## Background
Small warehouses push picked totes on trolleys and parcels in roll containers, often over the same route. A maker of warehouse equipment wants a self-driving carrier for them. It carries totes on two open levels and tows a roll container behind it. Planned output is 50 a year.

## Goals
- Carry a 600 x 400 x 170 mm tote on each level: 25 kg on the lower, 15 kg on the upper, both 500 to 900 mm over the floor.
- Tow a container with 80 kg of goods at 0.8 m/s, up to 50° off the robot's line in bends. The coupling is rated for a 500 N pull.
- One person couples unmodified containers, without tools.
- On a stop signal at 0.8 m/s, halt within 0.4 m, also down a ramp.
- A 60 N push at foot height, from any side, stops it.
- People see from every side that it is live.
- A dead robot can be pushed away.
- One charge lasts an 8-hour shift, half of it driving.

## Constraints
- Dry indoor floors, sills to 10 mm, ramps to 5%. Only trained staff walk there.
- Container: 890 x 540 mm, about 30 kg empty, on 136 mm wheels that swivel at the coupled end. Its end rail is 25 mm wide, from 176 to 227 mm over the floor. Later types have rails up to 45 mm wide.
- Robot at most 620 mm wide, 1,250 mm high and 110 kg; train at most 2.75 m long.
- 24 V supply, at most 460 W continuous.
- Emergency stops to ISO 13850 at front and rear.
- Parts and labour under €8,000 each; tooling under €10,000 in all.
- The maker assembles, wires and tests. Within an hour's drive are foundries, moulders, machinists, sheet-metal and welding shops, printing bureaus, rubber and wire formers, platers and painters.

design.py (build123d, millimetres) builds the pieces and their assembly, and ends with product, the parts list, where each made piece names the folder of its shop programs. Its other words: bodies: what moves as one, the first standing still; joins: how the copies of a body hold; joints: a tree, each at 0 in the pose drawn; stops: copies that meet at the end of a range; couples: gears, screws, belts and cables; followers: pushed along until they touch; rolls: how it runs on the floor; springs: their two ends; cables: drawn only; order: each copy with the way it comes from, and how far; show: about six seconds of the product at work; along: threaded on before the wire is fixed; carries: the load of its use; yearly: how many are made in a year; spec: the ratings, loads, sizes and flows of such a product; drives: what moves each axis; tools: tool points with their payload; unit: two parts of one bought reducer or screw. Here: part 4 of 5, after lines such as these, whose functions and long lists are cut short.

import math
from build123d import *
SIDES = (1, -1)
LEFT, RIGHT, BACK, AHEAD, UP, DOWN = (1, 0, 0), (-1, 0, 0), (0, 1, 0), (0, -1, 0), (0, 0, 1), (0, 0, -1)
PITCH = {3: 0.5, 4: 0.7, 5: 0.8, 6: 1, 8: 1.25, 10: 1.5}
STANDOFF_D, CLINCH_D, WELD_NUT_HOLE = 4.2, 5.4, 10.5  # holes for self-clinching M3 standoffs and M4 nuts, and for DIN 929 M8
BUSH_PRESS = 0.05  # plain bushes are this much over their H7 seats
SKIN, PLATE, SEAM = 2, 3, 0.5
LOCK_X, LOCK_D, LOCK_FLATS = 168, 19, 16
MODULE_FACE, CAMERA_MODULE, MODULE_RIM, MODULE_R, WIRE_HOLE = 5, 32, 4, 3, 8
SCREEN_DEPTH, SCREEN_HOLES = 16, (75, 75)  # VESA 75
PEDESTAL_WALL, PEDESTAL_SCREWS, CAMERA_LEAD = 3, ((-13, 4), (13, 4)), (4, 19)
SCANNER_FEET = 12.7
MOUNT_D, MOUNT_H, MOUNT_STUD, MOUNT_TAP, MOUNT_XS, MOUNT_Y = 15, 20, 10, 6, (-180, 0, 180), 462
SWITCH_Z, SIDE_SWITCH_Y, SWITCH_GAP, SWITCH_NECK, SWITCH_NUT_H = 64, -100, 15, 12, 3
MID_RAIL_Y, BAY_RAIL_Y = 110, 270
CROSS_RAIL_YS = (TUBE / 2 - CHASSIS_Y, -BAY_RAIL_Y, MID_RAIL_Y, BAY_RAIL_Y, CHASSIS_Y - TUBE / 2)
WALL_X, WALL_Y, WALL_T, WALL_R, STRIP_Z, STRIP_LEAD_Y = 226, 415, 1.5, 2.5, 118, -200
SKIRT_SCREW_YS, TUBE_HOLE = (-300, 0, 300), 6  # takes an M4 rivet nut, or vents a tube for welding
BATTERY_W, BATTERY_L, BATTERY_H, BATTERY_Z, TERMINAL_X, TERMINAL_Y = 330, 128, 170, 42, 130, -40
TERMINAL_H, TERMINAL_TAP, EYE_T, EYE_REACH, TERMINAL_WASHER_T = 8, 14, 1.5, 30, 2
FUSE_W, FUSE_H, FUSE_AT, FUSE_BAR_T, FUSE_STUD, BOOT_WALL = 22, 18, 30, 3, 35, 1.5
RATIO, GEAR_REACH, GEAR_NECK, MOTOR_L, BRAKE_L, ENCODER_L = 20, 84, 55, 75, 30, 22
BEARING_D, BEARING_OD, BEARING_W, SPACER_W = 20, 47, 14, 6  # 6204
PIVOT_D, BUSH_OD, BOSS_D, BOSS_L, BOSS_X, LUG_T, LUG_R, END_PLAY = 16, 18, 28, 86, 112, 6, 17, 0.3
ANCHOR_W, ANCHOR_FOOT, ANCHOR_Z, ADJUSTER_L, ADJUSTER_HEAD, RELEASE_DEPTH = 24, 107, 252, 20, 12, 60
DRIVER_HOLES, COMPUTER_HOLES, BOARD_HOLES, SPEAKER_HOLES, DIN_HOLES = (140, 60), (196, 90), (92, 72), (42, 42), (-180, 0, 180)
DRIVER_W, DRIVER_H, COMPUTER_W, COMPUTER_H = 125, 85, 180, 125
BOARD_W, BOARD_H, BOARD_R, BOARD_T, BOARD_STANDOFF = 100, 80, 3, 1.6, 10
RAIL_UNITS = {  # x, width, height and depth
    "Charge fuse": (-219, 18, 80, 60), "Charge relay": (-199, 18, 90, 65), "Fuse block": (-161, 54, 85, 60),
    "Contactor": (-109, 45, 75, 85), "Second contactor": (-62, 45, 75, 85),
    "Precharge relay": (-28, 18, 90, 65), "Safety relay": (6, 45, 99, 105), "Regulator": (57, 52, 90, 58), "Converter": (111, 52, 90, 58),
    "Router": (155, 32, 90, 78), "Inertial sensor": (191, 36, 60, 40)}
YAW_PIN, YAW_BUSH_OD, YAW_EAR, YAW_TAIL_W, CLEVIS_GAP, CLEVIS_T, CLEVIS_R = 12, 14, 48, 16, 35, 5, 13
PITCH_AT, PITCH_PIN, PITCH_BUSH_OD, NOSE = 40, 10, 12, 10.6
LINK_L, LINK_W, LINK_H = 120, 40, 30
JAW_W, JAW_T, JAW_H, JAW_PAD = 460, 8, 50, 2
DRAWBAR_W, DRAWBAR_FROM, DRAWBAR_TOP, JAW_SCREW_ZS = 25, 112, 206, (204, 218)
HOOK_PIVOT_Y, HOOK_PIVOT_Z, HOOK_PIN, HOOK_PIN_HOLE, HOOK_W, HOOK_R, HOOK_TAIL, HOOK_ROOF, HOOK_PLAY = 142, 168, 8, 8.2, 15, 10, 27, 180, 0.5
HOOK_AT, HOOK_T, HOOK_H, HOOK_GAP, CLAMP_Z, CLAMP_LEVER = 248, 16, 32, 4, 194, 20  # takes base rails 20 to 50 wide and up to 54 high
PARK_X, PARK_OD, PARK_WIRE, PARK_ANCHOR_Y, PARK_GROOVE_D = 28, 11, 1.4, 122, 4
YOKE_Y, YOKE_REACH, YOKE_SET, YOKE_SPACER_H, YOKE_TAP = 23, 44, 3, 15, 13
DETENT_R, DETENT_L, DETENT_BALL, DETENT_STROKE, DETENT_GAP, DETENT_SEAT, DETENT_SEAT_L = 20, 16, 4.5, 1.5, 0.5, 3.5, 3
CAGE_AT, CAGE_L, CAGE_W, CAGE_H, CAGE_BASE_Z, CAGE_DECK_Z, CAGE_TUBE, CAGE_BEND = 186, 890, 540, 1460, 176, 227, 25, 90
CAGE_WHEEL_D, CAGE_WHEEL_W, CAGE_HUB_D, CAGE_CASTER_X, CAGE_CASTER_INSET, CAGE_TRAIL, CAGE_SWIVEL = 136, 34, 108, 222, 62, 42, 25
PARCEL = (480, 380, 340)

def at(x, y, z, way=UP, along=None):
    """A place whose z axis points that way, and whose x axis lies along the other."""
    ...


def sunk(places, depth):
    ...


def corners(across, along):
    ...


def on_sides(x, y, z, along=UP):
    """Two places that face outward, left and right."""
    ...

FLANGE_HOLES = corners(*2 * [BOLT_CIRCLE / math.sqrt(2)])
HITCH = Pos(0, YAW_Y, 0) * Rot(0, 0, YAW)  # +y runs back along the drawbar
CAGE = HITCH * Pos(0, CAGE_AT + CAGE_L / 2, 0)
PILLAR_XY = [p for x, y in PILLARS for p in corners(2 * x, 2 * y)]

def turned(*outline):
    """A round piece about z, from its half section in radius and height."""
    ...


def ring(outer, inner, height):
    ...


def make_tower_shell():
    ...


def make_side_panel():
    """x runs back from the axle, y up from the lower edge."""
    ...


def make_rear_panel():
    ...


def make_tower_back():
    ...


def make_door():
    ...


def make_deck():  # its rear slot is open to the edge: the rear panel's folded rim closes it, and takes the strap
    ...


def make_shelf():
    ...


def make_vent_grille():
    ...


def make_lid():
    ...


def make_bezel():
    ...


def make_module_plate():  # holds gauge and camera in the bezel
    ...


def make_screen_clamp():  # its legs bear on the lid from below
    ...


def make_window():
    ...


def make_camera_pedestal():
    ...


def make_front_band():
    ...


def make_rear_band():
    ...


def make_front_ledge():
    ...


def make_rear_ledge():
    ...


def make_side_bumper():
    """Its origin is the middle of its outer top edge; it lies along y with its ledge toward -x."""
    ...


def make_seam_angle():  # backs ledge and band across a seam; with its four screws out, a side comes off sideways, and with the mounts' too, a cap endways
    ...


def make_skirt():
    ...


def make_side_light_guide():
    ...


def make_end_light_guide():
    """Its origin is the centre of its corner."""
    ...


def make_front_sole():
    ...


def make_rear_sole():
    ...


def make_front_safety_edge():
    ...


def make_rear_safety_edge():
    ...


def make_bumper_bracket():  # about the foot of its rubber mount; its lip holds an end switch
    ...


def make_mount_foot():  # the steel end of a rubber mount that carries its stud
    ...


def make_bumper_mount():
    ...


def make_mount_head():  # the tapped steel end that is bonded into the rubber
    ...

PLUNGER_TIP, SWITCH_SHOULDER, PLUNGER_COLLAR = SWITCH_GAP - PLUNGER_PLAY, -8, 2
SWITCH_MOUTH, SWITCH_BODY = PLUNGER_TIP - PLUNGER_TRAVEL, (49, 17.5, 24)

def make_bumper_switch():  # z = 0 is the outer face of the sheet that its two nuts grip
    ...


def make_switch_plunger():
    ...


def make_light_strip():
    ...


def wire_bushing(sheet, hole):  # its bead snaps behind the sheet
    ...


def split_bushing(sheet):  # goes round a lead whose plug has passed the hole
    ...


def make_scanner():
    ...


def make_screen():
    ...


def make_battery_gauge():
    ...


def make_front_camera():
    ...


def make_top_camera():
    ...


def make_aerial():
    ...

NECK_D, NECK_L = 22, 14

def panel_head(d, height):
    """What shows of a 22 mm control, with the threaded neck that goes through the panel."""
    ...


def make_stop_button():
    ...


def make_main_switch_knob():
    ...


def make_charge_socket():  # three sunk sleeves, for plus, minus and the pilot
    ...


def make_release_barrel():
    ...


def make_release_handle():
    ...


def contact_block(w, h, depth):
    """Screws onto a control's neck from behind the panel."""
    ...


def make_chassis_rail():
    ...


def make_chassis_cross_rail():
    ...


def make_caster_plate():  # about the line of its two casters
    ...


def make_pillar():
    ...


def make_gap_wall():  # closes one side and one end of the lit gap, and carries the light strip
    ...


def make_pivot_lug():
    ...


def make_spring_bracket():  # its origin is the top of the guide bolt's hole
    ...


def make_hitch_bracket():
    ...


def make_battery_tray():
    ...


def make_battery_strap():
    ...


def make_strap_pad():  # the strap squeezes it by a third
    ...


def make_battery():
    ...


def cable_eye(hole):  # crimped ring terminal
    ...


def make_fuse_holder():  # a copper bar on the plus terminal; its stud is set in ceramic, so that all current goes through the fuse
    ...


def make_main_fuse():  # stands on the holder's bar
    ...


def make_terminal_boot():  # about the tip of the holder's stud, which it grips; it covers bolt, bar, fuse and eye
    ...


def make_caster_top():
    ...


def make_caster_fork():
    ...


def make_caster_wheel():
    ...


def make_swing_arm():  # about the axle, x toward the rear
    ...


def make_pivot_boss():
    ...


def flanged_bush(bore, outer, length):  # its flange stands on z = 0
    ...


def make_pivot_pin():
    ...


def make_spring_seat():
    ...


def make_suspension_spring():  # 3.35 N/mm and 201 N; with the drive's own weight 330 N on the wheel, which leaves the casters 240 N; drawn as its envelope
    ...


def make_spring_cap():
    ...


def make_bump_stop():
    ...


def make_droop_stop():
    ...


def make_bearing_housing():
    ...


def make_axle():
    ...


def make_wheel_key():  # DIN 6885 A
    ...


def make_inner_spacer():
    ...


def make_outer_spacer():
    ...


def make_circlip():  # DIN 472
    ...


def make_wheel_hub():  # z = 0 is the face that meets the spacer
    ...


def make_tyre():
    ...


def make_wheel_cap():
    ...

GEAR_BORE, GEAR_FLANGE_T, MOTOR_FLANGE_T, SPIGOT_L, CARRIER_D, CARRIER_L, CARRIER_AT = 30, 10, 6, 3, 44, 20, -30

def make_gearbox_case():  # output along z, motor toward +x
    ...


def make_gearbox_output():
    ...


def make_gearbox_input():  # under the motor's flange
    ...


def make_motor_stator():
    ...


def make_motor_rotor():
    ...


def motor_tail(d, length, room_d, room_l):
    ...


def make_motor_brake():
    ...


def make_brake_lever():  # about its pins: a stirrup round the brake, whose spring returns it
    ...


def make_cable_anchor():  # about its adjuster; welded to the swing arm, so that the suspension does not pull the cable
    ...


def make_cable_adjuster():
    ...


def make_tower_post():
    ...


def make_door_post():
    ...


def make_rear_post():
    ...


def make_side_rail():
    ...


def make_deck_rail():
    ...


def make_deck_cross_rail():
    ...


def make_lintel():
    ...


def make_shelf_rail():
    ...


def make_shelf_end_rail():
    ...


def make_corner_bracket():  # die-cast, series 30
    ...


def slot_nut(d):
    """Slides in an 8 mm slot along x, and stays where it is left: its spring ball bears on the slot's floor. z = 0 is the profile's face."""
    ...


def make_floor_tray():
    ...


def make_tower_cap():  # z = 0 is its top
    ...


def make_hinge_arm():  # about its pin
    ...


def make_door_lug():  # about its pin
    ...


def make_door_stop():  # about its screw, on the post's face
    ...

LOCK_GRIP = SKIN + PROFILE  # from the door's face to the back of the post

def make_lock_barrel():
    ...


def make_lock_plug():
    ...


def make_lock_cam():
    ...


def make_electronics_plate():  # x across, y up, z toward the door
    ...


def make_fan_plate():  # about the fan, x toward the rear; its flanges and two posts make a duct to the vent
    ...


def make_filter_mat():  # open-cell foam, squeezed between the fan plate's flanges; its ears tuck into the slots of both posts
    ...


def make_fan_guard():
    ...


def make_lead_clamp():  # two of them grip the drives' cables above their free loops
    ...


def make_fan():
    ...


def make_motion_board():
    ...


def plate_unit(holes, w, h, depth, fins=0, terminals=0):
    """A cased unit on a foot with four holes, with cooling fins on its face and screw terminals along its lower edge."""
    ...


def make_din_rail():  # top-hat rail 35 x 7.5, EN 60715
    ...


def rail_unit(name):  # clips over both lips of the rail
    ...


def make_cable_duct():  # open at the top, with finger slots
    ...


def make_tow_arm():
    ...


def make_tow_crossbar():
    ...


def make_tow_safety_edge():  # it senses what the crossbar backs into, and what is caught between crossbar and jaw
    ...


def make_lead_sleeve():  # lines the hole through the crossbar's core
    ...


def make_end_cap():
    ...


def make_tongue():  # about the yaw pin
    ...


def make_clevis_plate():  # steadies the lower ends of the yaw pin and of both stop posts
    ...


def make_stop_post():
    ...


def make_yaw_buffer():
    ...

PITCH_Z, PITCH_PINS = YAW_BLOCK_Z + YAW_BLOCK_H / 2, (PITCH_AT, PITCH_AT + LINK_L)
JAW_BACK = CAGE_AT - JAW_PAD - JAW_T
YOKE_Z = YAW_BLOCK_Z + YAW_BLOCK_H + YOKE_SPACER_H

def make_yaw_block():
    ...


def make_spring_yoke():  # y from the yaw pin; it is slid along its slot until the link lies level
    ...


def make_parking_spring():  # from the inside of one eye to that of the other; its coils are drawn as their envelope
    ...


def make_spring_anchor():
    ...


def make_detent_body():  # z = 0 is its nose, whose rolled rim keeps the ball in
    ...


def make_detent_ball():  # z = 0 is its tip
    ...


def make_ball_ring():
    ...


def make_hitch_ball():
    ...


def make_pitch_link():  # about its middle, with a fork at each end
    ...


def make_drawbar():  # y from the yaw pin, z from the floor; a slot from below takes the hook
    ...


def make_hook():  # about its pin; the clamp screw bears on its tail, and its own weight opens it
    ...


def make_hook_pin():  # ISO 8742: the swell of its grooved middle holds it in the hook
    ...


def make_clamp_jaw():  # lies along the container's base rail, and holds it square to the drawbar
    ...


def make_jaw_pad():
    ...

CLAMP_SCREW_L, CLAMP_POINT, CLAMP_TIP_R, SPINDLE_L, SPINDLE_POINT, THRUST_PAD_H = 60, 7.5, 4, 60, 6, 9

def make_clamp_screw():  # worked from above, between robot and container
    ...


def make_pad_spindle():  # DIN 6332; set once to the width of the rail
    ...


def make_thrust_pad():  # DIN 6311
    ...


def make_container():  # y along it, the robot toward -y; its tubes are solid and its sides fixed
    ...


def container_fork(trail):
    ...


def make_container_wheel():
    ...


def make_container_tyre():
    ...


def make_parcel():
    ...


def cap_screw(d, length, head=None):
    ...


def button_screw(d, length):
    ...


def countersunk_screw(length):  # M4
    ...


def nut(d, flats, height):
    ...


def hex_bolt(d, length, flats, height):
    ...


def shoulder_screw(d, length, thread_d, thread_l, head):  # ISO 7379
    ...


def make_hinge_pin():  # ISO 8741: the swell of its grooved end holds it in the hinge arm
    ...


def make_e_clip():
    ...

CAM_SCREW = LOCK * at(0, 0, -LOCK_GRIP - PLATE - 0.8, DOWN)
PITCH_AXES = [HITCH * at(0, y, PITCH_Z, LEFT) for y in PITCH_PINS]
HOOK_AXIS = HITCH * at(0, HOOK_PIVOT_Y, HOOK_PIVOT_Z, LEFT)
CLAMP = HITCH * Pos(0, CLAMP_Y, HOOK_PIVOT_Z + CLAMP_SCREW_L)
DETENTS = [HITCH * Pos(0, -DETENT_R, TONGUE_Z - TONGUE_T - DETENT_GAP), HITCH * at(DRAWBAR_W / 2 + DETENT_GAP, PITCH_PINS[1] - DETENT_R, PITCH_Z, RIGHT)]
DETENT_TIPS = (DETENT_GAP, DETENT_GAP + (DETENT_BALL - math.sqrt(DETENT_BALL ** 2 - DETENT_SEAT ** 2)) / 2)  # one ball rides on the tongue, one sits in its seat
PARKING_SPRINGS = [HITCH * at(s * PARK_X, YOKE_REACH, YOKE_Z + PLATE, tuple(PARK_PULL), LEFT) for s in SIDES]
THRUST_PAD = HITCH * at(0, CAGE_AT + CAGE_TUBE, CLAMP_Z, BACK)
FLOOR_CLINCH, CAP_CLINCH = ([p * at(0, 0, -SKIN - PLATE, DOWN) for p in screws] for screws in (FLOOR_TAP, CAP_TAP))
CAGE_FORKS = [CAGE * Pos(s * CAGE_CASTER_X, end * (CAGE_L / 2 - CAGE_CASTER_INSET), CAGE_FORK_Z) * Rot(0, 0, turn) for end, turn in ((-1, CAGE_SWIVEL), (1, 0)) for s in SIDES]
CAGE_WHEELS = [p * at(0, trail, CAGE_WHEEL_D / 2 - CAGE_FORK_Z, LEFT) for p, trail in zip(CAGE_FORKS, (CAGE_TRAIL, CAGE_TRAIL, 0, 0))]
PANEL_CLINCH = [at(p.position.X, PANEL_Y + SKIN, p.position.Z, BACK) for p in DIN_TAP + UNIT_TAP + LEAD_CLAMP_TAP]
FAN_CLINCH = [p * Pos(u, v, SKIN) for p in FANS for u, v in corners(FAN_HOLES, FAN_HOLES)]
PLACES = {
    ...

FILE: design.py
    "Pitch bush": [PITCH_AXES[1] * at(0, 0, s * DRAWBAR_W / 2, (0, 0, s)) for s in SIDES],
    "Pitch link": [HITCH * Pos(0, PITCH_AT + LINK_L / 2, PITCH_Z)],
    "Pitch pin": sunk(PITCH_AXES, -LINK_W / 2),
    "Hitch nut": [p * at(0, 0, -LINK_W / 2, DOWN) for p in PITCH_AXES],
    "Yoke spacer": [HITCH * Pos(0, YOKE_Y, YOKE_Z - YOKE_SPACER_H)],
    "Spring yoke": [HITCH * Pos(0, 0, YOKE_Z)],
    "Yoke washer": [HITCH * Pos(0, YOKE_Y, YOKE_Z + PLATE)],
    "Yoke screw": [HITCH * Pos(0, YOKE_Y, YOKE_Z + PLATE + 1)],
    "Spring anchor": [HITCH * p for p in on_sides(LINK_W / 2, PARK_ANCHOR_Y, PITCH_Z)],
    "Parking spring": PARKING_SPRINGS,
    "Detent body": DETENTS,
    "Detent ball": [p * Pos(0, 0, tip) for p, tip in zip(DETENTS, DETENT_TIPS)],
    "Drawbar": [HITCH],
    "Clamp jaw": [HITCH * at(0, JAW_BACK, CAGE_DECK_Z - JAW_H / 2, BACK, LEFT)],
    "Jaw screw": [HITCH * at(0, JAW_BACK + JAW_T, z, BACK) for z in JAW_SCREW_ZS],
    "Jaw pad": [HITCH * at(0, CAGE_AT - JAW_PAD, CAGE_DECK_Z - JAW_H / 2, BACK, LEFT)],
    "Hook": [HITCH * Pos(0, HOOK_PIVOT_Y, HOOK_PIVOT_Z)],
    "Hook pin": [HOOK_AXIS],
    "Clamp screw": [CLAMP],
    "Pad spindle": sunk([THRUST_PAD], SPINDLE_POINT - THRUST_PAD_H - SPINDLE_L),
    "Spindle nut": [HITCH * at(0, HOOK_AT + HOOK_T, CLAMP_Z, BACK)],
    "Thrust pad": [THRUST_PAD],

    "Container": [CAGE],
    "Container swivel fork": CAGE_FORKS[:2],
    "Container fixed fork": CAGE_FORKS[2:],
    "Container wheel": CAGE_WHEELS,
    "Container tyre": CAGE_WHEELS,
    "Parcel": [CAGE * Pos(0, y, CAGE_DECK_Z + level * PARCEL[2]) for level, y in ((0, -209), (0, 175), (1, -171), (1, 217))],
}


def placed(name, piece):
    return [place * piece for place in PLACES[name]]


if __name__ == "__main__":
    assembly = Compound(children=[
        *placed("Chassis rail", make_chassis_rail()),  # Chassis rail
        *placed("Chassis cross rail", make_chassis_cross_rail()),  # Chassis cross rail
        *placed("Caster plate", make_caster_plate()),  # Caster plate
        *placed("Pillar", make_pillar()),  # Pillar
        *placed("Gap wall", make_gap_wall()),  # Gap wall
        *placed("Pivot lug", make_pivot_lug()),  # Pivot lug
        *placed("Spring bracket", make_spring_bracket()),  # Spring bracket
        *placed("Hitch bracket", make_hitch_bracket()),  # Hitch bracket
        *placed("Weld nut", nut(8, 14, 6.5)),  # Weld nut
        *placed("Bumper bracket", make_bumper_bracket()),  # Bumper bracket
        *placed("Battery tray", make_battery_tray()),  # Battery tray
        *placed("Battery", make_battery()),  # Battery
        *placed("Fuse holder", make_fuse_holder()),  # Fuse holder
        *placed("Main fuse", make_main_fuse()),  # Main fuse
        *placed("Minus eye", cable_eye(8.4)),  # Minus eye
        *placed("Plus eye", cable_eye(8.4)),  # Plus eye
        *placed("Terminal washer", ring(18, 8.4, TERMINAL_WASHER_T)),  # Terminal washer
        *placed("Minus bolt", hex_bolt(8, 16, 13, 5.3)),  # Minus bolt
        *placed("Plus bolt", hex_bolt(8, 16, 13, 5.3)),  # Plus bolt
        *placed("Fuse nut", nut(8, 13, 6.8)),  # Fuse nut
        *placed("Terminal boot", make_terminal_boot()),  # Terminal boot
        *placed("Strap pad", make_strap_pad()),  # Strap pad
        *placed("Battery strap", make_battery_strap()),  # Battery strap
        *placed("Strap screw", cap_screw(6, 16)),  # Strap screw
        *placed("Strap nut", nut(6, 10, 7)),  # Strap nut
        *placed("Caster top", make_caster_top()),  # Caster top
        *placed("Caster fork", make_caster_fork()),  # Caster fork
        *placed("Caster wheel", make_caster_wheel()),  # Caster wheel
        *placed("Caster bolt", cap_screw(8, 20)),  # Caster bolt
        *placed("Caster nut", nut(8, 13, 9.2)),  # Caster nut
        *placed("Swing arm", make_swing_arm()),  # Swing arm
        *placed("Pivot boss", make_pivot_boss()),  # Pivot boss
        *placed("Pivot bush", flanged_bush(PIVOT_D + 0.03, BUSH_OD + BUSH_PRESS, 15)),  # Pivot bush
        *placed("Pivot pin", make_pivot_pin()),  # Pivot pin
        *placed("Pivot clip", make_e_clip()),  # Pivot clip
        *placed("Spring seat", make_spring_seat()),  # Spring seat
        *placed("Suspension spring", make_suspension_spring()),  # Suspension spring
        *placed("Spring cap", make_spring_cap()),  # Spring cap
        *placed("Bump stop", make_bump_stop()),  # Bump stop
        *placed("Droop stop", make_droop_stop()),  # Droop stop
        *placed("Droop washer", ring(20, 10.5, 2)),  # Droop washer
        *placed("Droop nut", nut(10, 16, 11.4)),  # Droop nut
        *placed("Guide bolt", hex_bolt(10, 150, 16, 6.4)),  # Guide bolt
        *placed("Preload nut", nut(10, 16, 11.4)),  # Preload nut
        *placed("Guide nut", nut(10, 16, 8.4)),  # Guide nut
        *placed("Bearing housing", make_bearing_housing()),  # Bearing housing
        *placed("Housing screw", cap_screw(5, 25)),  # Housing screw
        *placed("Bearing inner ring", ring(28.6, BEARING_D, BEARING_W)),  # Bearing inner ring
        *placed("Bearing outer ring", ring(BEARING_OD, 28.7, BEARING_W)),  # Bearing outer ring
        *placed("Inner spacer", make_inner_spacer()),  # Inner spacer
        *placed("Outer spacer", make_outer_spacer()),  # Outer spacer
        *placed("Circlip", make_circlip()),  # Circlip
        *placed("Axle", make_axle()),  # Axle
        *placed("Wheel key", make_wheel_key()),  # Wheel key
        *placed("Wheel hub", make_wheel_hub()),  # Wheel hub
        *placed("Tyre", make_tyre()),  # Tyre
        *placed("Wheel cap", make_wheel_cap()),  # Wheel cap
        *placed("Wheel lock washer", ring(13.5, 8.7, 2)),  # Wheel lock washer
        *placed("Wheel screw", button_screw(8, 20)),  # Wheel screw
        *placed("Gearbox case", make_gearbox_case()),  # Gearbox case
        *placed("Gearbox output", make_gearbox_output()),  # Gearbox output
        *placed("Gearbox input", make_gearbox_input()),  # Gearbox input
        *placed("Motor stator", make_motor_stator()),  # Motor stator
        *placed("Motor rotor", make_motor_rotor()),  # Motor rotor
        *placed("Motor brake", make_motor_brake()),  # Motor brake
        *placed("Brake lever", make_brake_lever()),  # Brake lever
        *placed("Cable anchor", make_cable_anchor()),  # Cable anchor
        *placed("Cable adjuster", make_cable_adjuster()),  # Cable adjuster
        *placed("Adjuster nut", nut(6, 10, 3)),  # Adjuster nut
        *placed("Motor encoder", motor_tail(48, ENCODER_L, 36, 6)),  # Motor encoder
        *placed("Motor screw", cap_screw(5, 16)),  # Motor screw
        *placed("Skirt", make_skirt()),  # Skirt
        *placed("Rivet nut", ring(TUBE_HOLE, 4, -10)),  # Rivet nut
        *placed("Skirt screw", button_screw(4, 12)),  # Skirt screw
        *placed("Front band", make_front_band()),  # Front band
        *placed("Front ledge", make_front_ledge()),  # Front ledge
        *placed("Front sole", make_front_sole()),  # Front sole
        *placed("Front safety edge", make_front_safety_edge()),  # Front safety edge
        *placed("Rear band", make_rear_band()),  # Rear band
        *placed("Rear ledge", make_rear_ledge()),  # Rear ledge
        *placed("Rear sole", make_rear_sole()),  # Rear sole
        *placed("Rear safety edge", make_rear_safety_edge()),  # Rear safety edge
        *placed("Left bumper", make_side_bumper()),  # Left bumper
        *placed("Right bumper", make_side_bumper()),  # Right bumper
        *placed("Seam angle", make_seam_angle()),  # Seam angle
        *placed("Mount foot", make_mount_foot()),  # Mount foot
        *placed("Bumper mount", make_bumper_mount()),  # Bumper mount
        *placed("Mount head", make_mount_head()),  # Mount head
        *placed("Mount nut", nut(4, 7, 5)),  # Mount nut
        *placed("Ledge screw", countersunk_screw(8)),  # Ledge screw
        *placed("Bumper switch", make_bumper_switch()),  # Bumper switch
        *placed("Switch plunger", make_switch_plunger()),  # Switch plunger
        *placed("Switch nut", nut(SWITCH_NECK, 14, SWITCH_NUT_H)),  # Switch nut
        *placed("Light strip", make_light_strip()),  # Light strip
        *placed("Wire bushing", wire_bushing(WALL_T, WIRE_HOLE)),  # Wire bushing
        *placed("Scanner bushing", split_bushing(PLATE)),  # Scanner bushing
        *placed("Side light guide", make_side_light_guide()),  # Side light guide
        *placed("End light guide", make_end_light_guide()),  # End light guide
        *placed("Scanner", make_scanner()),  # Scanner
        *placed("Scanner screw", button_screw(3, 8)),  # Scanner screw
        *placed("Floor tray", make_floor_tray()),  # Floor tray
        *placed("Tower post", make_tower_post()),  # Tower post
        *placed("Door post", make_door_post()),  # Door post
        *placed("Rear post", make_rear_post()),  # Rear post
        *placed("Side rail", make_side_rail()),  # Side rail
        *placed("Deck rail", make_deck_rail()),  # Deck rail
        *placed("Shelf rail", make_shelf_rail()),  # Shelf rail
        *placed("Deck cross rail", make_deck_cross_rail()),  # Deck cross rail
        *placed("Shelf end rail", make_shelf_end_rail()),  # Shelf end rail
        *placed("Lintel", make_lintel()),  # Lintel
        *placed("Corner bracket", make_corner_bracket()),  # Corner bracket
        *placed("Tower cap", make_tower_cap()),  # Tower cap
        *placed("Frame bolt", cap_screw(8, 40)),  # Frame bolt
        *placed("Post screw", button_screw(8, 20)),  # Post screw
        *placed("Bracket screw", cap_screw(6, 12)),  # Bracket screw
        *placed("Hinge screw", cap_screw(6, 16)),  # Hinge screw
        *placed("Slot nut M4", slot_nut(4)),  # Slot nut M4
        *placed("Slot nut M6", slot_nut(6)),  # Slot nut M6
        *placed("Panel screw", button_screw(4, 8)),  # Panel screw
        *placed("Deck screw", countersunk_screw(10)),  # Deck screw
        *placed("Tower shell", make_tower_shell()),  # Tower shell
        *placed("Tower back", make_tower_back()),  # Tower back
        *placed("Side panel", make_side_panel()),  # Side panel
        *placed("Rear panel", make_rear_panel()),  # Rear panel
        *placed("Deck", make_deck()),  # Deck
        *placed("Shelf", make_shelf()),  # Shelf
        *placed("Vent grille", make_vent_grille()),  # Vent grille
        *placed("Door", make_door()),  # Door
        *placed("Door lug", make_door_lug()),  # Door lug
        *placed("Hinge arm", make_hinge_arm()),  # Hinge arm
        *placed("Hinge pin", make_hinge_pin()),  # Hinge pin
        *placed("Door stop", make_door_stop()),  # Door stop
        *placed("Door buffer", turned((0, -3), (4.2, -3), (5, 0), (0, 0))),  # Door buffer
        *placed("Lock barrel", make_lock_barrel()),  # Lock barrel
        *placed("Lock plug", make_lock_plug()),  # Lock plug
        *placed("Lock nut", nut(LOCK_D, 22, 4)),  # Lock nut
        *placed("Lock cam", make_lock_cam()),  # Lock cam
        *placed("Lock washer", ring(9, 4.3, 0.8)),  # Lock washer
        *placed("Lid", make_lid()),  # Lid
        *placed("Lid insert", turned((2, -6), (2.5, -6), (2.5, 0), (2, 0))),  # Lid insert
        *placed("Bezel", make_bezel()),  # Bezel
        *placed("Window", make_window()),  # Window
        *placed("Battery gauge", make_battery_gauge()),  # Battery gauge
        *placed("Front camera", make_front_camera()),  # Front camera
        *placed("Module plate", make_module_plate()),  # Module plate
        *placed("Module screw", cap_screw(2.9, 13, (5.5, 2.4, 2))),  # Module screw
        *placed("Screen", make_screen()),  # Screen
        *placed("Screen clamp", make_screen_clamp()),  # Screen clamp
        *placed("Camera pedestal", make_camera_pedestal()),  # Camera pedestal
        *placed("Pedestal screw", cap_screw(2.9, 13, (5.5, 2.4, 2))),  # Pedestal screw
        *placed("Camera bushing", split_bushing(PEDESTAL_WALL)),  # Camera bushing
        *placed("Top camera", make_top_camera()),  # Top camera
        *placed("Camera screw", cap_screw(6.35, 9.5, (9.5, 4, 4))),  # Camera screw
        *placed("Aerial", make_aerial()),  # Aerial
        *placed("Aerial nut", nut(6.35, 8, 2.5)),  # Aerial nut
        *placed("Stop ring", ring(44, 31, 1)),  # Stop ring
        *placed("Stop collar", panel_head(30, 14)),  # Stop collar
        *placed("Stop button", make_stop_button()),  # Stop button
        *placed("Reset button", panel_head(29, 10)),  # Reset button
        *placed("Contact block", contact_block(30, 40, 44)),  # Contact block
        *placed("Main switch knob", make_main_switch_knob()),  # Main switch knob
        *placed("Main switch", contact_block(48, 48, 52)),  # Main switch
        *placed("Charge socket", make_charge_socket()),  # Charge socket
        *placed("Charge terminals", contact_block(26, 26, 30)),  # Charge terminals
        *placed("Release barrel", make_release_barrel()),  # Release barrel
        *placed("Release handle", make_release_handle()),  # Release handle
        *placed("Release nut", nut(NECK_D, 27, 5)),  # Release nut
        *placed("Electronics plate", make_electronics_plate()),  # Electronics plate
        *placed("Clinch nut", turned((2, -0.9), (CLINCH_D / 2, -0.9), (CLINCH_D / 2, 0), (3.95, 0), (3.95, 2), (2, 2))),  # Clinch nut
        *placed("DIN rail", make_din_rail()),  # DIN rail
        *placed("Charge fuse", rail_unit("Charge fuse")),  # Charge fuse
        *placed("Charge relay", rail_unit("Charge relay")),  # Charge relay
        *placed("Fuse block", rail_unit("Fuse block")),  # Fuse block
        *placed("Contactor", rail_unit("Contactor")),  # Contactor
        *placed("Second contactor", rail_unit("Second contactor")),  # Second contactor
        *placed("Precharge relay", rail_unit("Precharge relay")),  # Precharge relay
        *placed("Safety relay", rail_unit("Safety relay")),  # Safety relay
        *placed("Regulator", rail_unit("Regulator")),  # Regulator
        *placed("Converter", rail_unit("Converter")),  # Converter
        *placed("Router", rail_unit("Router")),  # Router
        *placed("Inertial sensor", rail_unit("Inertial sensor")),  # Inertial sensor
        *placed("Motor driver", plate_unit(DRIVER_HOLES, DRIVER_W, DRIVER_H, 30, terminals=10)),  # Motor driver
        *placed("Computer", plate_unit(COMPUTER_HOLES, COMPUTER_W, COMPUTER_H, 55, fins=15)),  # Computer
        *placed("Speaker", plate_unit(SPEAKER_HOLES, 30, 54, 22)),  # Speaker
        *placed("Board standoff", ring(STANDOFF_D, 3, BOARD_STANDOFF)),  # Board standoff
        *placed("Motion board", make_motion_board()),  # Motion board
        *placed("Board screw", button_screw(3, 6)),  # Board screw
        *placed("Cable duct", make_cable_duct()),  # Cable duct
        *placed("Lead clamp", make_lead_clamp()),  # Lead clamp
        *placed("Lead clamp screw", cap_screw(4, 35)),  # Lead clamp screw
        *placed("Fan plate", make_fan_plate()),  # Fan plate
        *placed("Filter mat", make_filter_mat()),  # Filter mat
        *placed("Fan", make_fan()),  # Fan
        *placed("Fan guard", make_fan_guard()),  # Fan guard
        *placed("Fan screw", cap_screw(4, 35)),  # Fan screw
        *placed("Tow arm", make_tow_arm()),  # Tow arm
        *placed("Tow arm bolt", cap_screw(8, 40)),  # Tow arm bolt
        *placed("Tow crossbar", make_tow_crossbar()),  # Tow crossbar
        *placed("End cap", make_end_cap()),  # End cap
        *placed("Lead sleeve", make_lead_sleeve()),  # Lead sleeve
        *placed("Tow safety edge", make_tow_safety_edge()),  # Tow safety edge
        *placed("Tongue", make_tongue()),  # Tongue
        *placed("Tongue bolt", cap_screw(6, 16)),  # Tongue bolt
        *placed("Stop post", make_stop_post()),  # Stop post
        *placed("Yaw buffer", make_yaw_buffer()),  # Yaw buffer
        *placed("Clevis plate", make_clevis_plate()),  # Clevis plate
        *placed("Clevis screw", button_screw(8, 50)),  # Clevis screw

        *placed("Yaw pin", shoulder_screw(YAW_PIN, CLEVIS_GAP + CLEVIS_T, 10, 16, (18, 8, 6))),  # Yaw pin
        *placed("Yaw nut", nut(10, 16, 5)),  # Yaw nut
        *placed("Yaw block", make_yaw_block()),  # Yaw block
        *placed("Yaw bush", flanged_bush(YAW_PIN + 0.03, YAW_BUSH_OD + BUSH_PRESS, 12)),  # Yaw bush
        *placed("Ball ring", make_ball_ring()),  # Ball ring
        *placed("Hitch ball", make_hitch_ball()),  # Hitch ball
        *placed("Pitch bush", flanged_bush(PITCH_PIN + 0.03, PITCH_BUSH_OD + BUSH_PRESS, 9)),  # Pitch bush
        *placed("Pitch link", make_pitch_link()),  # Pitch link
        *placed("Pitch pin", shoulder_screw(PITCH_PIN, LINK_W, 8, 13, (16, 7, 5))),  # Pitch pin
        *placed("Hitch nut", nut(8, 13, 9.2)),  # Hitch nut
        *placed("Yoke spacer", ring(10, 5.3, YOKE_SPACER_H)),  # Yoke spacer
        *placed("Spring yoke", make_spring_yoke()),  # Spring yoke
        *placed("Yoke washer", ring(10, 5.3, 1)),  # Yoke washer
        *placed("Yoke screw", cap_screw(5, 30)),  # Yoke screw
        *placed("Spring anchor", make_spring_anchor()),  # Spring anchor
        *placed("Parking spring", make_parking_spring()),  # Parking spring
        *placed("Detent body", make_detent_body()),  # Detent body
        *placed("Detent ball", make_detent_ball()),  # Detent ball
        *placed("Drawbar", make_drawbar()),  # Drawbar
        *placed("Clamp jaw", make_clamp_jaw()),  # Clamp jaw
        *placed("Jaw screw", countersunk_screw(16)),  # Jaw screw
        *placed("Jaw pad", make_jaw_pad()),  # Jaw pad
        *placed("Hook", make_hook()),  # Hook
        *placed("Hook pin", make_hook_pin()),  # Hook pin
        *placed("Clamp screw", make_clamp_screw()),  # Clamp screw
        *placed("Pad spindle", make_pad_spindle()),  # Pad spindle
        *placed("Spindle nut", nut(8, 13, 4)),  # Spindle nut
        *placed("Thrust pad", make_thrust_pad()),  # Thrust pad
        *placed("Container", make_container()),  # Container
        *placed("Container swivel fork", container_fork(CAGE_TRAIL)),  # Container swivel fork
        *placed("Container fixed fork", container_fork(0)),  # Container fixed fork
        *placed("Container wheel", make_container_wheel()),  # Container wheel
        *placed("Container tyre", make_container_tyre()),  # Container tyre
        *placed("Parcel", make_parcel()),  # Parcel
    ])


# ---------------------------------------------------------------- the product

WHITE, SILVER, CHASSIS, ALUMINIUM, ZINC, BLACK = "#f1f1f4 paint", "#a9abae paint", "#26282b paint", "aluminium", "zinc steel", "black plastic"
S235, S355, DC01, C45 = "mild steel S235", "structural steel S355", "steel DC01", "steel C45"
SHEET, EXTRUDED, TURNED_ALU = "aluminium 5052-H32", "aluminium 6063-T6", "aluminium 6061-T6"


def made(material, finish, *pieces, **more):
    return {n: {"folder": n.lower().replace(" ", "_"), "material": material, "finish": finish, **more} for n in pieces}


def bought(name, finish, material, grams, **more):
    return {"bought": name, "finish": finish, "material": material, "grams": grams, **more}


def thread(d, start, end, male=False, pitch=None):
    return {"male": male, "d": d, "pitch": pitch or PITCH[d], "from": list(start), "to": list(end)}


GEARBOX = "right-angle planetary gearbox 20:1, frame 60, 30 N m"
MOTOR = "brushless motor 24 V 200 W 3000 rpm with 1 N m spring brake, hand release, release contact and 1024-line encoder"
CASTER, CAM_LOCK, STOP_SWITCH = "swivel caster 75, polyurethane, 80 kg", "quarter-turn cam lock 19 x 30", "latching emergency stop button 22"
LIMIT_SWITCH, PULL_CABLE = "long-overtravel plunger limit switch M12, two positive-opening contacts 24 V 2 A", "twin pull cable with twist-to-lock T-handle"
BALL_JOINT, RUBBER_MOUNT = "spherical plain bearing 10 x 22 x 14, PTFE lined", "cylindrical anti-vibration mount 15 x 20, 45 Shore A, male and female"
CONTAINER, DETENT = "roll container 890 x 540 x 1460", "spring plunger M8 x 16 with ball, 36 to 60 N, locking patch"
SPONGE_STRIP = "self-adhesive EPDM sponge rubber strip 16 x 24, rounded, by the metre"
NECK, NECK_NUT = [thread(NECK_D, (0, 0, 0), (0, 0, -NECK_L), True, 1)], [thread(NECK_D, (0, 0, 0), (0, 0, -NECK_L), pitch=1)]

PIECES = {
    **made(S235, CHASSIS, "Chassis rail", "Chassis cross rail", "Caster plate", "Pillar", "Pivot lug", "Spring bracket", "Hitch bracket"),
    **made(DC01, CHASSIS, "Gap wall", "Battery tray", "Bumper bracket"),
    **made(DC01, ZINC, "Battery strap", "Seam angle", "Spring yoke"),
    **made(S235, ZINC, "Pivot boss", "Spring seat", "Cable anchor", "Wheel cap", "Tongue", "Clevis plate", "Stop post"),
    **made(S355, ZINC, "Swing arm", "Drawbar", "Hook"),
    **made(C45, "blackened steel", "Pivot pin", "Axle", "Inner spacer", "Outer spacer"),
    **made(TURNED_ALU, ALUMINIUM, "Bearing housing", "Wheel hub", "Spring cap", "Hinge arm", "Yaw block", "Pitch link", "Clamp jaw"),
    **made("TPU", "#3a3d40 plastic", "Tyre"),
    **made("spring steel", "blackened steel", "Suspension spring"),
    **made("rubber NR", "black rubber", "Bump stop", "Droop stop", "Jaw pad", "Yaw buffer"),
    **made(SHEET, SILVER, "Front band", "Front ledge", "Front sole", "Rear band", "Rear ledge", "Rear sole"),
    **made(EXTRUDED, SILVER, "Left bumper", "Right bumper", folder="side_bumper"),
    **made(SHEET, "#55574f paint", "Skirt"),
    **made("acrylic", "#6f68f7 plastic", "Side light guide", "End light guide"),
    **made(EXTRUDED, ALUMINIUM, "Tower post", "Door post", "Rear post", "Side rail", "Deck rail", "Deck cross rail", "Lintel", "Shelf rail", "Shelf end rail", "Tow arm", "Tow crossbar"),
    **made(SHEET, ALUMINIUM, "Floor tray", "Tower cap", "Deck", "Shelf", "Electronics plate", "Fan plate", "Door stop", "Module plate", "Screen clamp"),
    **made(SHEET, WHITE, "Tower shell", "Tower back", "Side panel", "Rear panel", "Door", "Door lug"),
    **made("PA12", "white plastic", "Vent grille", "Lead clamp"),
    **made("PA12", "#b4b7bb paint", "Camera pedestal"),
    **made("foam", "#1b1b1d plastic", "Filter mat", "Strap pad"),
    **made("ABS", "#c6c6c2 paint", "Lid", "Bezel"),
    **made("acrylic", "#15171c plastic", "Window"),
    **made("FR4", "green plastic", "Motion board"),

    **{name: {"bought": standard} for name, standard in {
        "Strap screw": "ISO4762 M6x16", "Strap nut": "ISO7040 M6", "Caster bolt": "ISO4762 M8x20", "Caster nut": "ISO7040 M8", "Pivot clip": "DIN6799 12",
        "Droop washer": "ISO7089 M10", "Guide bolt": "ISO4017 M10x150", "Guide nut": "ISO4032 M10", "Droop nut": "ISO7040 M10",
        "Mount nut": "ISO10511 M4", "Adjuster nut": "ISO4035 M6", "Spindle nut": "ISO4035 M8", "Jaw screw": "ISO10642 M4x16",
        "Preload nut": "ISO7040 M10", "Clinch nut": "CLINCH M4", "Housing screw": "ISO4762 M5x25", "Motor screw": "ISO4762 M5x16",
        "Bearing inner ring": "BEARING 6204", "Bearing outer ring": "BEARING 6204", "Wheel screw": "ISO7380 M8x20",
        "Scanner screw": "ISO7380 M3x8", "Frame bolt": "ISO4762 M8x40", "Post screw": "ISO7380 M8x20", "Bracket screw": "ISO4762 M6x12",
        "Hinge screw": "ISO4762 M6x16", "Door buffer": "FOOT 10x3", "Lock washer": "ISO7089 M4", "Lid insert": "INSERT M4x6",
        "Pedestal screw": "TAPPING 2.9x13", "Board standoff": "STANDOFF M3x10", "Board screw": "ISO7380 M3x6", "Fan screw": "ISO4762 M4x35",
        "Tow arm bolt": "ISO4762 M8x40", "Hitch nut": "ISO7040 M8", "Tongue bolt": "ISO4762 M6x16", "Yaw nut": "ISO4035 M10", "Clevis screw": "ISO7380 M8x50",
        "Minus bolt": "ISO4017 M8x16", "Plus bolt": "ISO4017 M8x16", "Fuse nut": "ISO4032 M8", "Module screw": "TAPPING 2.9x13", "Lead clamp screw": "ISO4762 M4x35",
        "Yoke washer": "ISO7089 M5", "Yoke screw": "ISO4762 M5x30"}.items()},
    **{name: {"bought": standard, "finish": "stainless steel"} for name, standard in {
        "Panel screw": "ISO7380 M4x8", "Deck screw": "ISO10642 M4x10", "Ledge screw": "ISO10642 M4x8", "Skirt screw": "ISO7380 M4x12"}.items()},
    "Slot nut M4": bought("slot nut M4 with spring ball, for 8 mm slots", ZINC, "steel", 7, threads=[thread(4, (0, 0, -0.6), (0, 0, -7))]),
    "Slot nut M6": bought("slot nut M6 with spring ball, for 8 mm slots", ZINC, "steel", 6, threads=[thread(6, (0, 0, -0.6), (0, 0, -7))]),
    "Rivet nut": bought("knurled rivet nut M4, flush head", ZINC, "steel", 1.2, threads=[thread(4, (0, 0, -4), (0, 0, -10))]),
    "Weld nut": bought("hexagon weld nut DIN 929 M8", CHASSIS, "steel", 6, threads=[thread(8, (0, 0, 0), (0, 0, 6.5))]),
    "End cap": bought("end cap 30 x 30 for slotted profile", BLACK, "PA6", 2.5),
    "Hook pin": bought("grooved pin ISO 8742 8 x 24", ZINC, "steel", 9),
    "Hinge pin": bought("grooved pin ISO 8741 6 x 18", ZINC, "steel", 4),
    "Corner bracket": bought("die-cast corner bracket, series 30", "dark grey paint", "aluminium", 24),
    "Pivot bush": bought("flanged plain bush 16 x 18 x 15", "bronze", "bronze", 9),
    "Yaw bush": bought("flanged plain bush 12 x 14 x 12", "bronze", "bronze", 6),
    "Pitch bush": bought("flanged plain bush 10 x 12 x 9", "bronze", "bronze", 4),
    "Circlip": bought("circlip DIN 472 47 x 1.75", "blackened steel", "spring steel", 7, flexible=True),
    "Wheel lock washer": bought("wedge lock washer pair M8", ZINC, "steel", 1.3),
    "Wheel key": bought("parallel key DIN 6885 A 6 x 6 x 18", "steel", "steel", 5),
    "Yaw pin": bought("shoulder screw ISO 7379 12 x 40, M10", "blackened steel", "steel", 58,
                      threads=[thread(10, *[(0, 0, -CLEVIS_GAP - CLEVIS_T - z) for z in (0, 16)], True)]),
    "Pitch pin": bought("shoulder screw ISO 7379 10 x 40, M8", "blackened steel", "steel", 39, threads=[thread(8, (0, 0, -LINK_W), (0, 0, -LINK_W - 13), True)]),
    "Ball ring": bought(BALL_JOINT, "steel", "steel", 11),
    "Hitch ball": bought(BALL_JOINT, "steel", "steel", 16),
    "Clamp screw": bought("tommy screw M10 x 60 with round point and locking patch", ZINC, "steel", 84,
                          threads=[thread(10, (0, 0, 0), (0, 0, CLAMP_POINT - CLAMP_SCREW_L), True)]),
    "Pad spindle": bought("grub screw DIN 6332 M8 x 60", "blackened steel", "steel", 19, threads=[thread(8, (0, 0, 0), (0, 0, SPINDLE_POINT - SPINDLE_L), True)]),
    "Thrust pad": bought("thrust pad DIN 6311 16", "blackened steel", "steel", 9),
    "Yoke spacer": bought("spacer sleeve 10 x 5.3 x 15", ZINC, "steel", 6.6),
    "Spring anchor": bought("grooved spring anchor M5", ZINC, "steel", 3.7, threads=[thread(5, (0, 0, 0), (0, 0, -6), True)]),
    "Parking spring": bought("extension spring 1.4 x 11 x 66 with eyes, 1.3 N/mm, 7 N initial tension", ZINC, "spring steel", 13),
    "Detent body": bought(DETENT, "stainless steel", "steel", 4, threads=[thread(8, (0, 0, 0), (0, 0, -DETENT_L), True)]),
    "Detent ball": bought(DETENT, "steel", "steel", 0.4),
    "Front safety edge": bought(SPONGE_STRIP, "#8b8d7a plastic", "foam", 130),
    "Rear safety edge": bought(SPONGE_STRIP, "#8b8d7a plastic", "foam", 115),
    "Mount foot": bought(RUBBER_MOUNT, ZINC, "steel", 4, threads=[thread(4, (0, 0, 0), (0, 0, -MOUNT_STUD), True)]),
    "Bumper mount": bought(RUBBER_MOUNT, "black rubber", "rubber", 3),
    "Mount head": bought(RUBBER_MOUNT, ZINC, "steel", 3.5, threads=[thread(4, (0, 0, MOUNT_H), (0, 0, MOUNT_H - MOUNT_TAP))]),
    "Release barrel": bought(PULL_CABLE, ZINC, "steel", 150, threads=NECK),
    "Release handle": bought(PULL_CABLE, "yellow plastic", "PA6", 40),
    "Release nut": bought("lock nut M22 x 1", ZINC, "steel", 10, threads=[thread(NECK_D, (0, 0, 0), (0, 0, 5), pitch=1)]),
    "Cable adjuster": bought("cable adjuster M6 x 20", "brass", "brass", 7, threads=[thread(6, (0, 0, ADJUSTER_L / 2), (0, 0, -ADJUSTER_L / 2), True)]),
    "Camera screw": bought("tripod screw 1/4-20 x 3/8", "steel", "steel", 4, threads=[thread(6.35, (0, 0, 0), (0, 0, -9.5), True, 1.27)]),

    "Caster top": bought(CASTER, ZINC, "steel", 200),
    "Caster fork": bought(CASTER, ZINC, "steel", 190),
    "Caster wheel": bought(CASTER, "#4a4d50 plastic", "TPU", 120),
    "Gearbox case": bought(GEARBOX, "#b9bcc0 paint", "aluminium", 1200, threads=[thread(5, (u, v, 0), (u, v, -GEAR_FLANGE_T)) for u, v in FLANGE_HOLES]
                           + [thread(5, (GEAR_NECK, u, v - GEAR_REACH), (GEAR_NECK - GEAR_FLANGE_T, u, v - GEAR_REACH)) for u, v in FLANGE_HOLES]),
    "Gearbox output": bought(GEARBOX, "steel", "steel", 380),
    "Gearbox input": bought(GEARBOX, "steel", "steel", 120),
    "Motor stator": bought(MOTOR, "black paint", "aluminium", 700),
    "Motor rotor": bought(MOTOR, "steel", "steel", 330),
    "Motor brake": bought(MOTOR, "#77797c paint", "steel", 350),
    "Brake lever": bought(MOTOR, ZINC, "steel", 32),
    "Motor encoder": bought(MOTOR, BLACK, "ABS", 60),
    "Lock barrel": bought(CAM_LOCK, "chrome", "zinc", 35, threads=[thread(LOCK_D, (0, 0, 0), (0, 0, 1 - LOCK_GRIP), True, 1)]),
    "Lock plug": bought(CAM_LOCK, "chrome", "zinc", 25, threads=[thread(4, (0, 0, 0.2 - LOCK_GRIP - PLATE), (0, 0, 8 - LOCK_GRIP))]),
    "Lock nut": bought("lock nut M19 x 1", ZINC, "steel", 5, threads=[thread(LOCK_D, (0, 0, 0), (0, 0, 4), pitch=1)]),
    "Lock cam": bought("straight lock cam 45", ZINC, "steel", 19),

    "Battery": bought("lithium NMC battery 25.2 V 40 Ah with protection board and thermistor", "#20242a plastic", "ABS", 7200,
                      threads=[thread(8, *[(s * TERMINAL_X, TERMINAL_Y, BATTERY_H + TERMINAL_H - z) for z in (0, TERMINAL_TAP)]) for s in SIDES]),
    "Minus eye": bought("ring terminal M8 for 6 mm2", "tin", "copper", 8),
    "Plus eye": bought("ring terminal M8 for 6 mm2", "tin", "copper", 8),
    "Fuse holder": bought("battery terminal fuse holder 58 V, ceramic-insulated M8 stud", "tin", "copper", 55,
                          threads=[thread(8, (0, -FUSE_AT, FUSE_BAR_T + FUSE_STUD), (0, -FUSE_AT, FUSE_BAR_T + FUSE_H - 2), True)]),
    "Terminal washer": bought("conical spring washer DIN 6796 M8", ZINC, "spring steel", 3.1),
    "Terminal boot": bought("insulating boot for a battery terminal fuse holder", "red rubber", "rubber", 22),
    "Wire bushing": bought("rubber wire bushing for an 8 mm hole in 1.5 sheet", "black rubber", "rubber", 0.2),
    "Scanner bushing": bought("split rubber grommet for a 19 mm hole in 3 sheet", "black rubber", "rubber", 1.6),
    "Lead sleeve": bought("flanged rubber cable sleeve 3.2 x 6 x 12", "black rubber", "rubber", 0.3),
    "Camera bushing": bought("split rubber grommet for a 19 mm hole in a 3 wall", "black rubber", "rubber", 1.6),
    "Cable duct": bought("self-adhesive wiring duct 25 x 25", "grey plastic", "PVC", 75),
    "Main fuse": bought("battery terminal fuse 50 A 58 V", "red plastic", "PBT", 25),
    "Main switch knob": bought("main switch actuator 22", "red plastic", "PA6", 25, threads=NECK),
    "Main switch": bought("main switch 63 A 48 V DC", "dark grey plastic", "PA6", 110, threads=NECK_NUT),
    "Charge socket": bought("charging socket 20 A, touch-proof female, two poles and pilot", BLACK, "PA6", 25, threads=NECK),
    "Charge terminals": bought("charging socket back shell", BLACK, "PA6", 20, threads=NECK_NUT),
    "Stop ring": bought("self-adhesive yellow ring 44 x 31 x 1 for an emergency stop button", "yellow plastic", "PVC", 1),
    "Stop collar": bought(STOP_SWITCH, "yellow plastic", "PA6", 22, threads=NECK),
    "Stop button": bought(STOP_SWITCH, "#c8202c plastic", "PA6", 10),
    "Reset button": bought("push button 22", "blue plastic", "PA6", 18, threads=NECK),
    "Contact block": bought("two-channel contact block 24 V 4 A", "dark grey plastic", "PA6", 35, threads=NECK_NUT),
    "Bumper switch": bought(LIMIT_SWITCH, "dark grey plastic", "PBT", 40, threads=[thread(SWITCH_NECK, (0, 0, SWITCH_SHOULDER), (0, 0, SWITCH_MOUTH), True, 1)]),
    "Switch plunger": bought(LIMIT_SWITCH, "steel", "steel", 6),
    "Switch nut": bought("panel nut M12 x 1", ZINC, "steel", 1.5, threads=[thread(SWITCH_NECK, (0, 0, 0), (0, 0, SWITCH_NUT_H), pitch=1)]),
    "Tow safety edge": bought("self-adhesive safety edge 20 x 25 x 150, normally closed contact chain 24 V", "black rubber", "rubber", 45),
    "Light strip": bought("LED strip blue 24 V 6 W", "#6f68f7 plastic", "silicone", 30),
    "Scanner": bought("2D laser scanner 360 degrees 5 V 1 W", BLACK, "ABS", 50, threads=[thread(3, (s * SCANNER_FEET, 0, 0), (s * SCANNER_FEET, 0, -8)) for s in SIDES]),
    "Screen": bought("touch screen 10.1 inch 12 V 6 W", "#23252b plastic", "glass", 420,
                     threads=[thread(4, (u, v, -SCREEN_DEPTH), (u, v, 8 - SCREEN_DEPTH)) for u, v in corners(*SCREEN_HOLES)]),
    "Battery gauge": bought("LCD battery gauge 24 V", "#7f8f86 plastic", "ABS", 22),
    "Front camera": bought("USB camera module 5 V 1 W", "#3b3e44 plastic", "ABS", 20),
    "Top camera": bought("USB camera 5 V 2 W", "#17181b plastic", "ABS", 130, threads=[thread(6.35, (0, 0, 0), (0, 0, 8), pitch=1.27)]),
    "Aerial": bought("Wi-Fi aerial with SMA bulkhead socket", BLACK, "ABS", 14, threads=[thread(6.35, (0, 0, 0), (0, 0, -10), True, 0.7)]),
    "Aerial nut": bought("SMA nut 1/4-36", "brass", "brass", 0.5, threads=[thread(6.35, (0, 0, 0), (0, 0, 2.5), pitch=0.7)]),
    "DIN rail": bought("top-hat rail 35 x 7.5 x 464", ZINC, "steel", 162),
    "Fuse block": bought("DIN rail fuse and distribution block 32 V 60 A, 6 ways", "#8d9094 plastic", "PA6", 160),
    "Contactor": bought("DIN rail contactor 50 A DC with mirror contact, coil 24 V 3 W", "#5b5f66 plastic", "PA6", 330),
    "Second contactor": bought("DIN rail contactor 50 A DC with mirror contact, coil 24 V 3 W, second channel", "#5b5f66 plastic", "PA6", 330),
    "Charge fuse": bought("rail-mounted fuse holder with 10 x 38 fuse 20 A DC", "#8d9094 plastic", "PA6", 60),
    "Charge relay": bought("rail-mounted relay 20 A, coil 18 to 32 V 1 W, with a normally closed contact", "#8d9094 plastic", "PA6", 80),
    "Precharge relay": bought("rail-mounted precharge relay 24 V 1 W with 10 ohm resistor", "#8d9094 plastic", "PA6", 90),
    "Safety relay": bought("DIN rail safety relay 24 V 3 W, two channels, pulse input, delayed outputs", "yellow plastic", "PA6", 260),
    "Regulator": bought("rail-mounted buck-boost DC converter 18-36 V to 24 V 60 W", "#2d5fa0 plastic", "PA6", 220),
    "Converter": bought("DIN rail DC converter 18-36 V to 12 V 60 W", "#2d5fa0 plastic", "PA6", 220),
    "Router": bought("DIN rail Wi-Fi router 12 V 4 W", "dark grey plastic", "aluminium", 180),
    "Inertial sensor": bought("DIN rail inertial sensor 5 V, serial", "#c46a1d plastic", "ABS", 45),
    "Motor driver": bought("two-channel brushless motor driver 24 V 2 x 30 A with logic supply, quick-stop input, 24 V brake outputs, CAN", "#33363a paint", "aluminium", 420),
    "Computer": bought("fanless computer 12 V 30 W", "#3d4146 paint", "aluminium", 1200),
    "Speaker": bought("speaker 8 ohm 3 W", BLACK, "ABS", 40),
    "Fan": bought("fan 80 x 25, 24 V 2 W", BLACK, "PBT", 80),
    "Fan guard": bought("wire finger guard 80", "chrome", "steel", 15),

    "Container": bought(CONTAINER, "#1f8be0 paint", "steel", 24000, prop=True),
    "Container swivel fork": bought(CONTAINER, ZINC, "steel", 440, prop=True),
    "Container fixed fork": bought(CONTAINER, ZINC, "steel", 430, prop=True),
    "Container wheel": bought(CONTAINER, "#c3c6ca plastic", "PA6", 300, prop=True),
    "Container tyre": bought(CONTAINER, "#b3202a plastic", "TPU", 200, prop=True),
    "Parcel": bought("parcel 480 x 380 x 340", "#c79a6c paint", "card", 20000, prop=True),
}


def copies(*pieces, among=None, where=None):
    """The names of these pieces' copies: all, those that stand at the places among, or those whose origin passes a test."""
    return [f"{piece}-{k}" for piece in pieces for k, p in enumerate(PLACES[piece], 1)
            if (among is None or any(p is q for q in among)) and (where is None or where(p.position))]


def of_side(side, *pieces):
    return copies(*pieces, where=lambda p: p.X * side > 0)


def direction(place, axis=UP):
    return [round(v, 4) + 0 for v in (place * Pos(*axis)).position - place.position]


def point(place, *offset):
    return [round(v, 3) + 0 for v in (place * Pos(*offset or (0, 0, 0))).position]


DRIVES = tuple(zip(("left", "right"), SIDES, (1, 2)))
CORNERS = (1, 2, 3, 4)
PLUNGERS = tuple(zip(("rear", "front", "left", "right"), copies("Rear band", "Front band", "Left bumper", "Right bumper"), CORNERS))
DETENT_JOINTS = (("yaw", "yaw block", "Tongue-1", 1), ("pitch", "link", "Drawbar-1", 2))
ARM_PIECES = ("Swing arm", "Pivot boss", "Pivot bush", "Spring seat", "Bearing housing", "Housing screw", "Bearing outer ring", "Outer spacer", "Circlip",
              "Gearbox case", "Motor stator", "Motor brake", "Motor encoder", "Motor screw", "Cable anchor", "Cable adjuster", "Adjuster nut")
WHEEL_PIECES = ("Axle", "Bearing inner ring", "Inner spacer", "Wheel key", "Wheel hub", "Tyre", "Wheel cap", "Wheel lock washer", "Wheel screw", "Gearbox output")

BODIES = {
    "frame": ["Chassis rail-1"],
    **{f"{name} arm": of_side(s, *ARM_PIECES) for name, s, k in DRIVES},
    **{f"{name} wheel": of_side(s, *WHEEL_PIECES) for name, s, k in DRIVES},
    **{f"{name} rotor": of_side(s, "Motor rotor", "Gearbox input") for name, s, k in DRIVES},
    **{f"{name} brake lever": [f"Brake lever-{k}"] for name, s, k in DRIVES},
    "release handle": copies("Release handle"),
    "mount rubber": copies("Bumper mount"),
    "bumper": copies("Front band", "Front ledge", "Front sole", "Front safety edge", "Rear band", "Rear ledge", "Rear sole", "Rear safety edge",
                     "Left bumper", "Right bumper", "Seam angle", "Ledge screw", "Mount head", "Side light guide", "End light guide"),
    **{f"{name} plunger": [f"Switch plunger-{k}"] for name, face, k in PLUNGERS},
    **{f"caster fork {k}": [f"Caster fork-{k}"] for k in CORNERS},
    **{f"caster wheel {k}": [f"Caster wheel-{k}"] for k in CORNERS},
    "door": copies("Door", "Door lug", "Lock barrel", "Lock nut"),
    "lock": copies("Lock plug", "Lock cam", "Lock washer") + copies("Panel screw", among=[CAM_SCREW]),
    "yaw block": copies("Yaw block", "Yaw bush", "Ball ring", "Yoke spacer", "Spring yoke", "Yoke washer", "Yoke screw", "Parking spring") + ["Detent body-1"],
    "link": copies("Pitch link", "Hitch ball", "Pitch pin", "Hitch nut", "Spring anchor") + ["Detent body-2"],
    **{f"{name} detent": [f"Detent ball-{k}"] for name, body, seat, k in DETENT_JOINTS},
    # the container is no part of the robot: the clamp holds it square to the drawbar
    "drawbar": copies("Drawbar", "Pitch bush", "Clamp jaw", "Jaw screw", "Jaw pad", "Container", "Container fixed fork", "Parcel"),
    "hook": copies("Hook", "Hook pin", "Pad spindle", "Spindle nut", "Thrust pad"),
    "clamp screw": copies("Clamp screw"),
    **{f"container fork {k}": [f"Container swivel fork-{k}"] for k in (1, 2)},
    **{f"container wheel {k}": [f"Container wheel-{k}", f"Container tyre-{k}"] for k in CORNERS},
}


def pairs(first, second, how):
    return [[a, b, how] for a, b in zip(first, second)]


def all_to(pieces, one, how):
    return [[a, one, how] for a in pieces]


def plate_under(y):
    return "Caster plate-1" if y > 0 else "Caster plate-2"


JOINS = [
    # MAG fillet welds
    *[[cross, rail, "weld"] for cross in copies("Chassis cross rail") for rail in copies("Chassis rail")],
    *[[plate, rail, "weld"] for plate in copies("Caster plate") for rail in copies("Chassis rail")],
    *[[plate_under(y), f"Chassis cross rail-{k}", "weld"] for k, y in enumerate(CROSS_RAIL_YS, 1) if y != MID_RAIL_Y],
    *[[f"Pillar-{k}", plate_under(y), "weld"] for k, (x, y) in enumerate(PILLAR_XY, 1)],
    *[[wall, plate, "weld"] for wall in copies("Gap wall") for plate in copies("Caster plate")],
    *all_to(copies("Pivot lug"), "Chassis cross rail-2", "weld"),
    *all_to(copies("Spring bracket", "Battery tray"), "Chassis cross rail-3", "weld"),
    ["Battery tray-1", "Chassis cross rail-4", "weld"], ["Hitch bracket-1", "Caster plate-1", "weld"],
    *all_to(copies("Weld nut"), "Hitch bracket-1", "weld"),
    *pairs(copies("Bumper bracket"), 3 * ["Chassis cross rail-5"] + 3 * ["Chassis cross rail-1"], "weld"),
    *pairs(copies("Pivot boss", "Spring seat", "Cable anchor"), 3 * copies("Swing arm"), "weld"),
    # TIG welds; those of the bumper's caps are laid inside
    *pairs(copies("Front ledge", "Rear ledge", "Front sole", "Rear sole"), 2 * copies("Front band", "Rear band"), "weld"),
    *all_to(copies("Door lug"), "Door-1", "weld"),

    *pairs(copies("Pivot bush"), 2 * copies("Pivot boss"), "press"),
    *pairs(copies("Bearing inner ring"), 2 * copies("Axle"), "press"),
    *pairs(copies("Yaw bush", "Ball ring", "Pitch bush", "Hook pin"), 3 * ["Yaw block-1"] + 2 * ["Drawbar-1"] + ["Hook-1"], "press"),
    *all_to(copies("End cap", "Lead sleeve"), "Tow crossbar-1", "press"),
    ["Yaw buffer-1", "Stop post-1", "press"], ["Terminal boot-1", "Fuse holder-1", "press"],
    ["Thrust pad-1", "Pad spindle-1", "press"],  # it swivels on a snap ring
    *pairs(copies("Rivet nut"), 3 * copies("Chassis rail"), "crimp"),  # they bulge behind the wall when set
    *pairs(copies("Hinge pin"), copies("Hinge arm"), "press"),
    *all_to(copies("Board standoff") + copies("Clinch nut", among=PANEL_CLINCH), "Electronics plate-1", "press"),
    *pairs(copies("Clinch nut", among=FAN_CLINCH), sorted(4 * copies("Fan plate")), "press"),
    *all_to(copies("Clinch nut", among=FLOOR_CLINCH), "Floor tray-1", "press"),
    *all_to(copies("Clinch nut", among=CAP_CLINCH), "Tower cap-1", "press"),
    *all_to(copies("Lid insert"), "Lid-1", "press"),  # knurled, and melted in
    *pairs(copies("Tyre"), copies("Wheel hub"), "overmould"),
    *pairs(copies("Bump stop", "Droop stop"), 2 * copies("Guide bolt"), "press"),
    *pairs(copies("Scanner bushing", "Wire bushing", "Camera bushing"), 2 * ["Floor tray-1"] + copies("Gap wall", "Camera pedestal"), "snap"),
    *all_to(copies(*RAIL_UNITS), "DIN rail-1", "snap"),

    # acrylic foam tape, which can be peeled off for a repair, and solvent cement for the bezel
    *pairs(copies("Front safety edge", "Rear safety edge"), copies("Front sole", "Rear sole"), "glue"),
    *all_to(copies("Tow safety edge"), "Tow crossbar-1", "glue"),
    *pairs(copies("Side light guide", "End light guide"), copies("Right bumper", "Left bumper", "Front ledge", "Rear ledge"), "glue"),
    *pairs(copies("Light strip"), copies("Gap wall"), "glue"),
    *all_to(copies("Vent grille"), "Tower shell-1", "glue"),
    ["Bezel-1", "Lid-1", "glue"], ["Window-1", "Bezel-1", "glue"],
    *pairs(copies("Stop ring"), ["Lid-1", "Rear panel-1"], "glue"),
    *pairs(copies("Cable duct"), copies("Side rail"), "glue"),
    ["Strap pad-1", "Battery strap-1", "glue"], ["Jaw pad-1", "Clamp jaw-1", "glue"], ["Door buffer-1", "Door stop-1", "glue"],

    *pairs(copies("Parcel"), ["Container-1", "Container-1", "Parcel-1", "Parcel-2"], "rests"),
]


def hinge(name, on, moves, place, axis=UP, **more):
    return {"name": name, "type": "hinge", "on": on, "moves": moves, "at": point(place), "axis": direction(place, axis), **more}


def slide(*joint, **more):
    return {**hinge(*joint, **more), "type": "slide"}


DOOR_SWING, CLAMP_TURN = 91.5, 21 * 360  # seven turns of the clamp screw open the hook, and all 21 take it right out; its locking patch keeps it from working loose
HOOK_SWING = round(math.degrees(math.asin((HOOK_ROOF - HOOK_PIVOT_Z) / HOOK_TAIL)), 1)
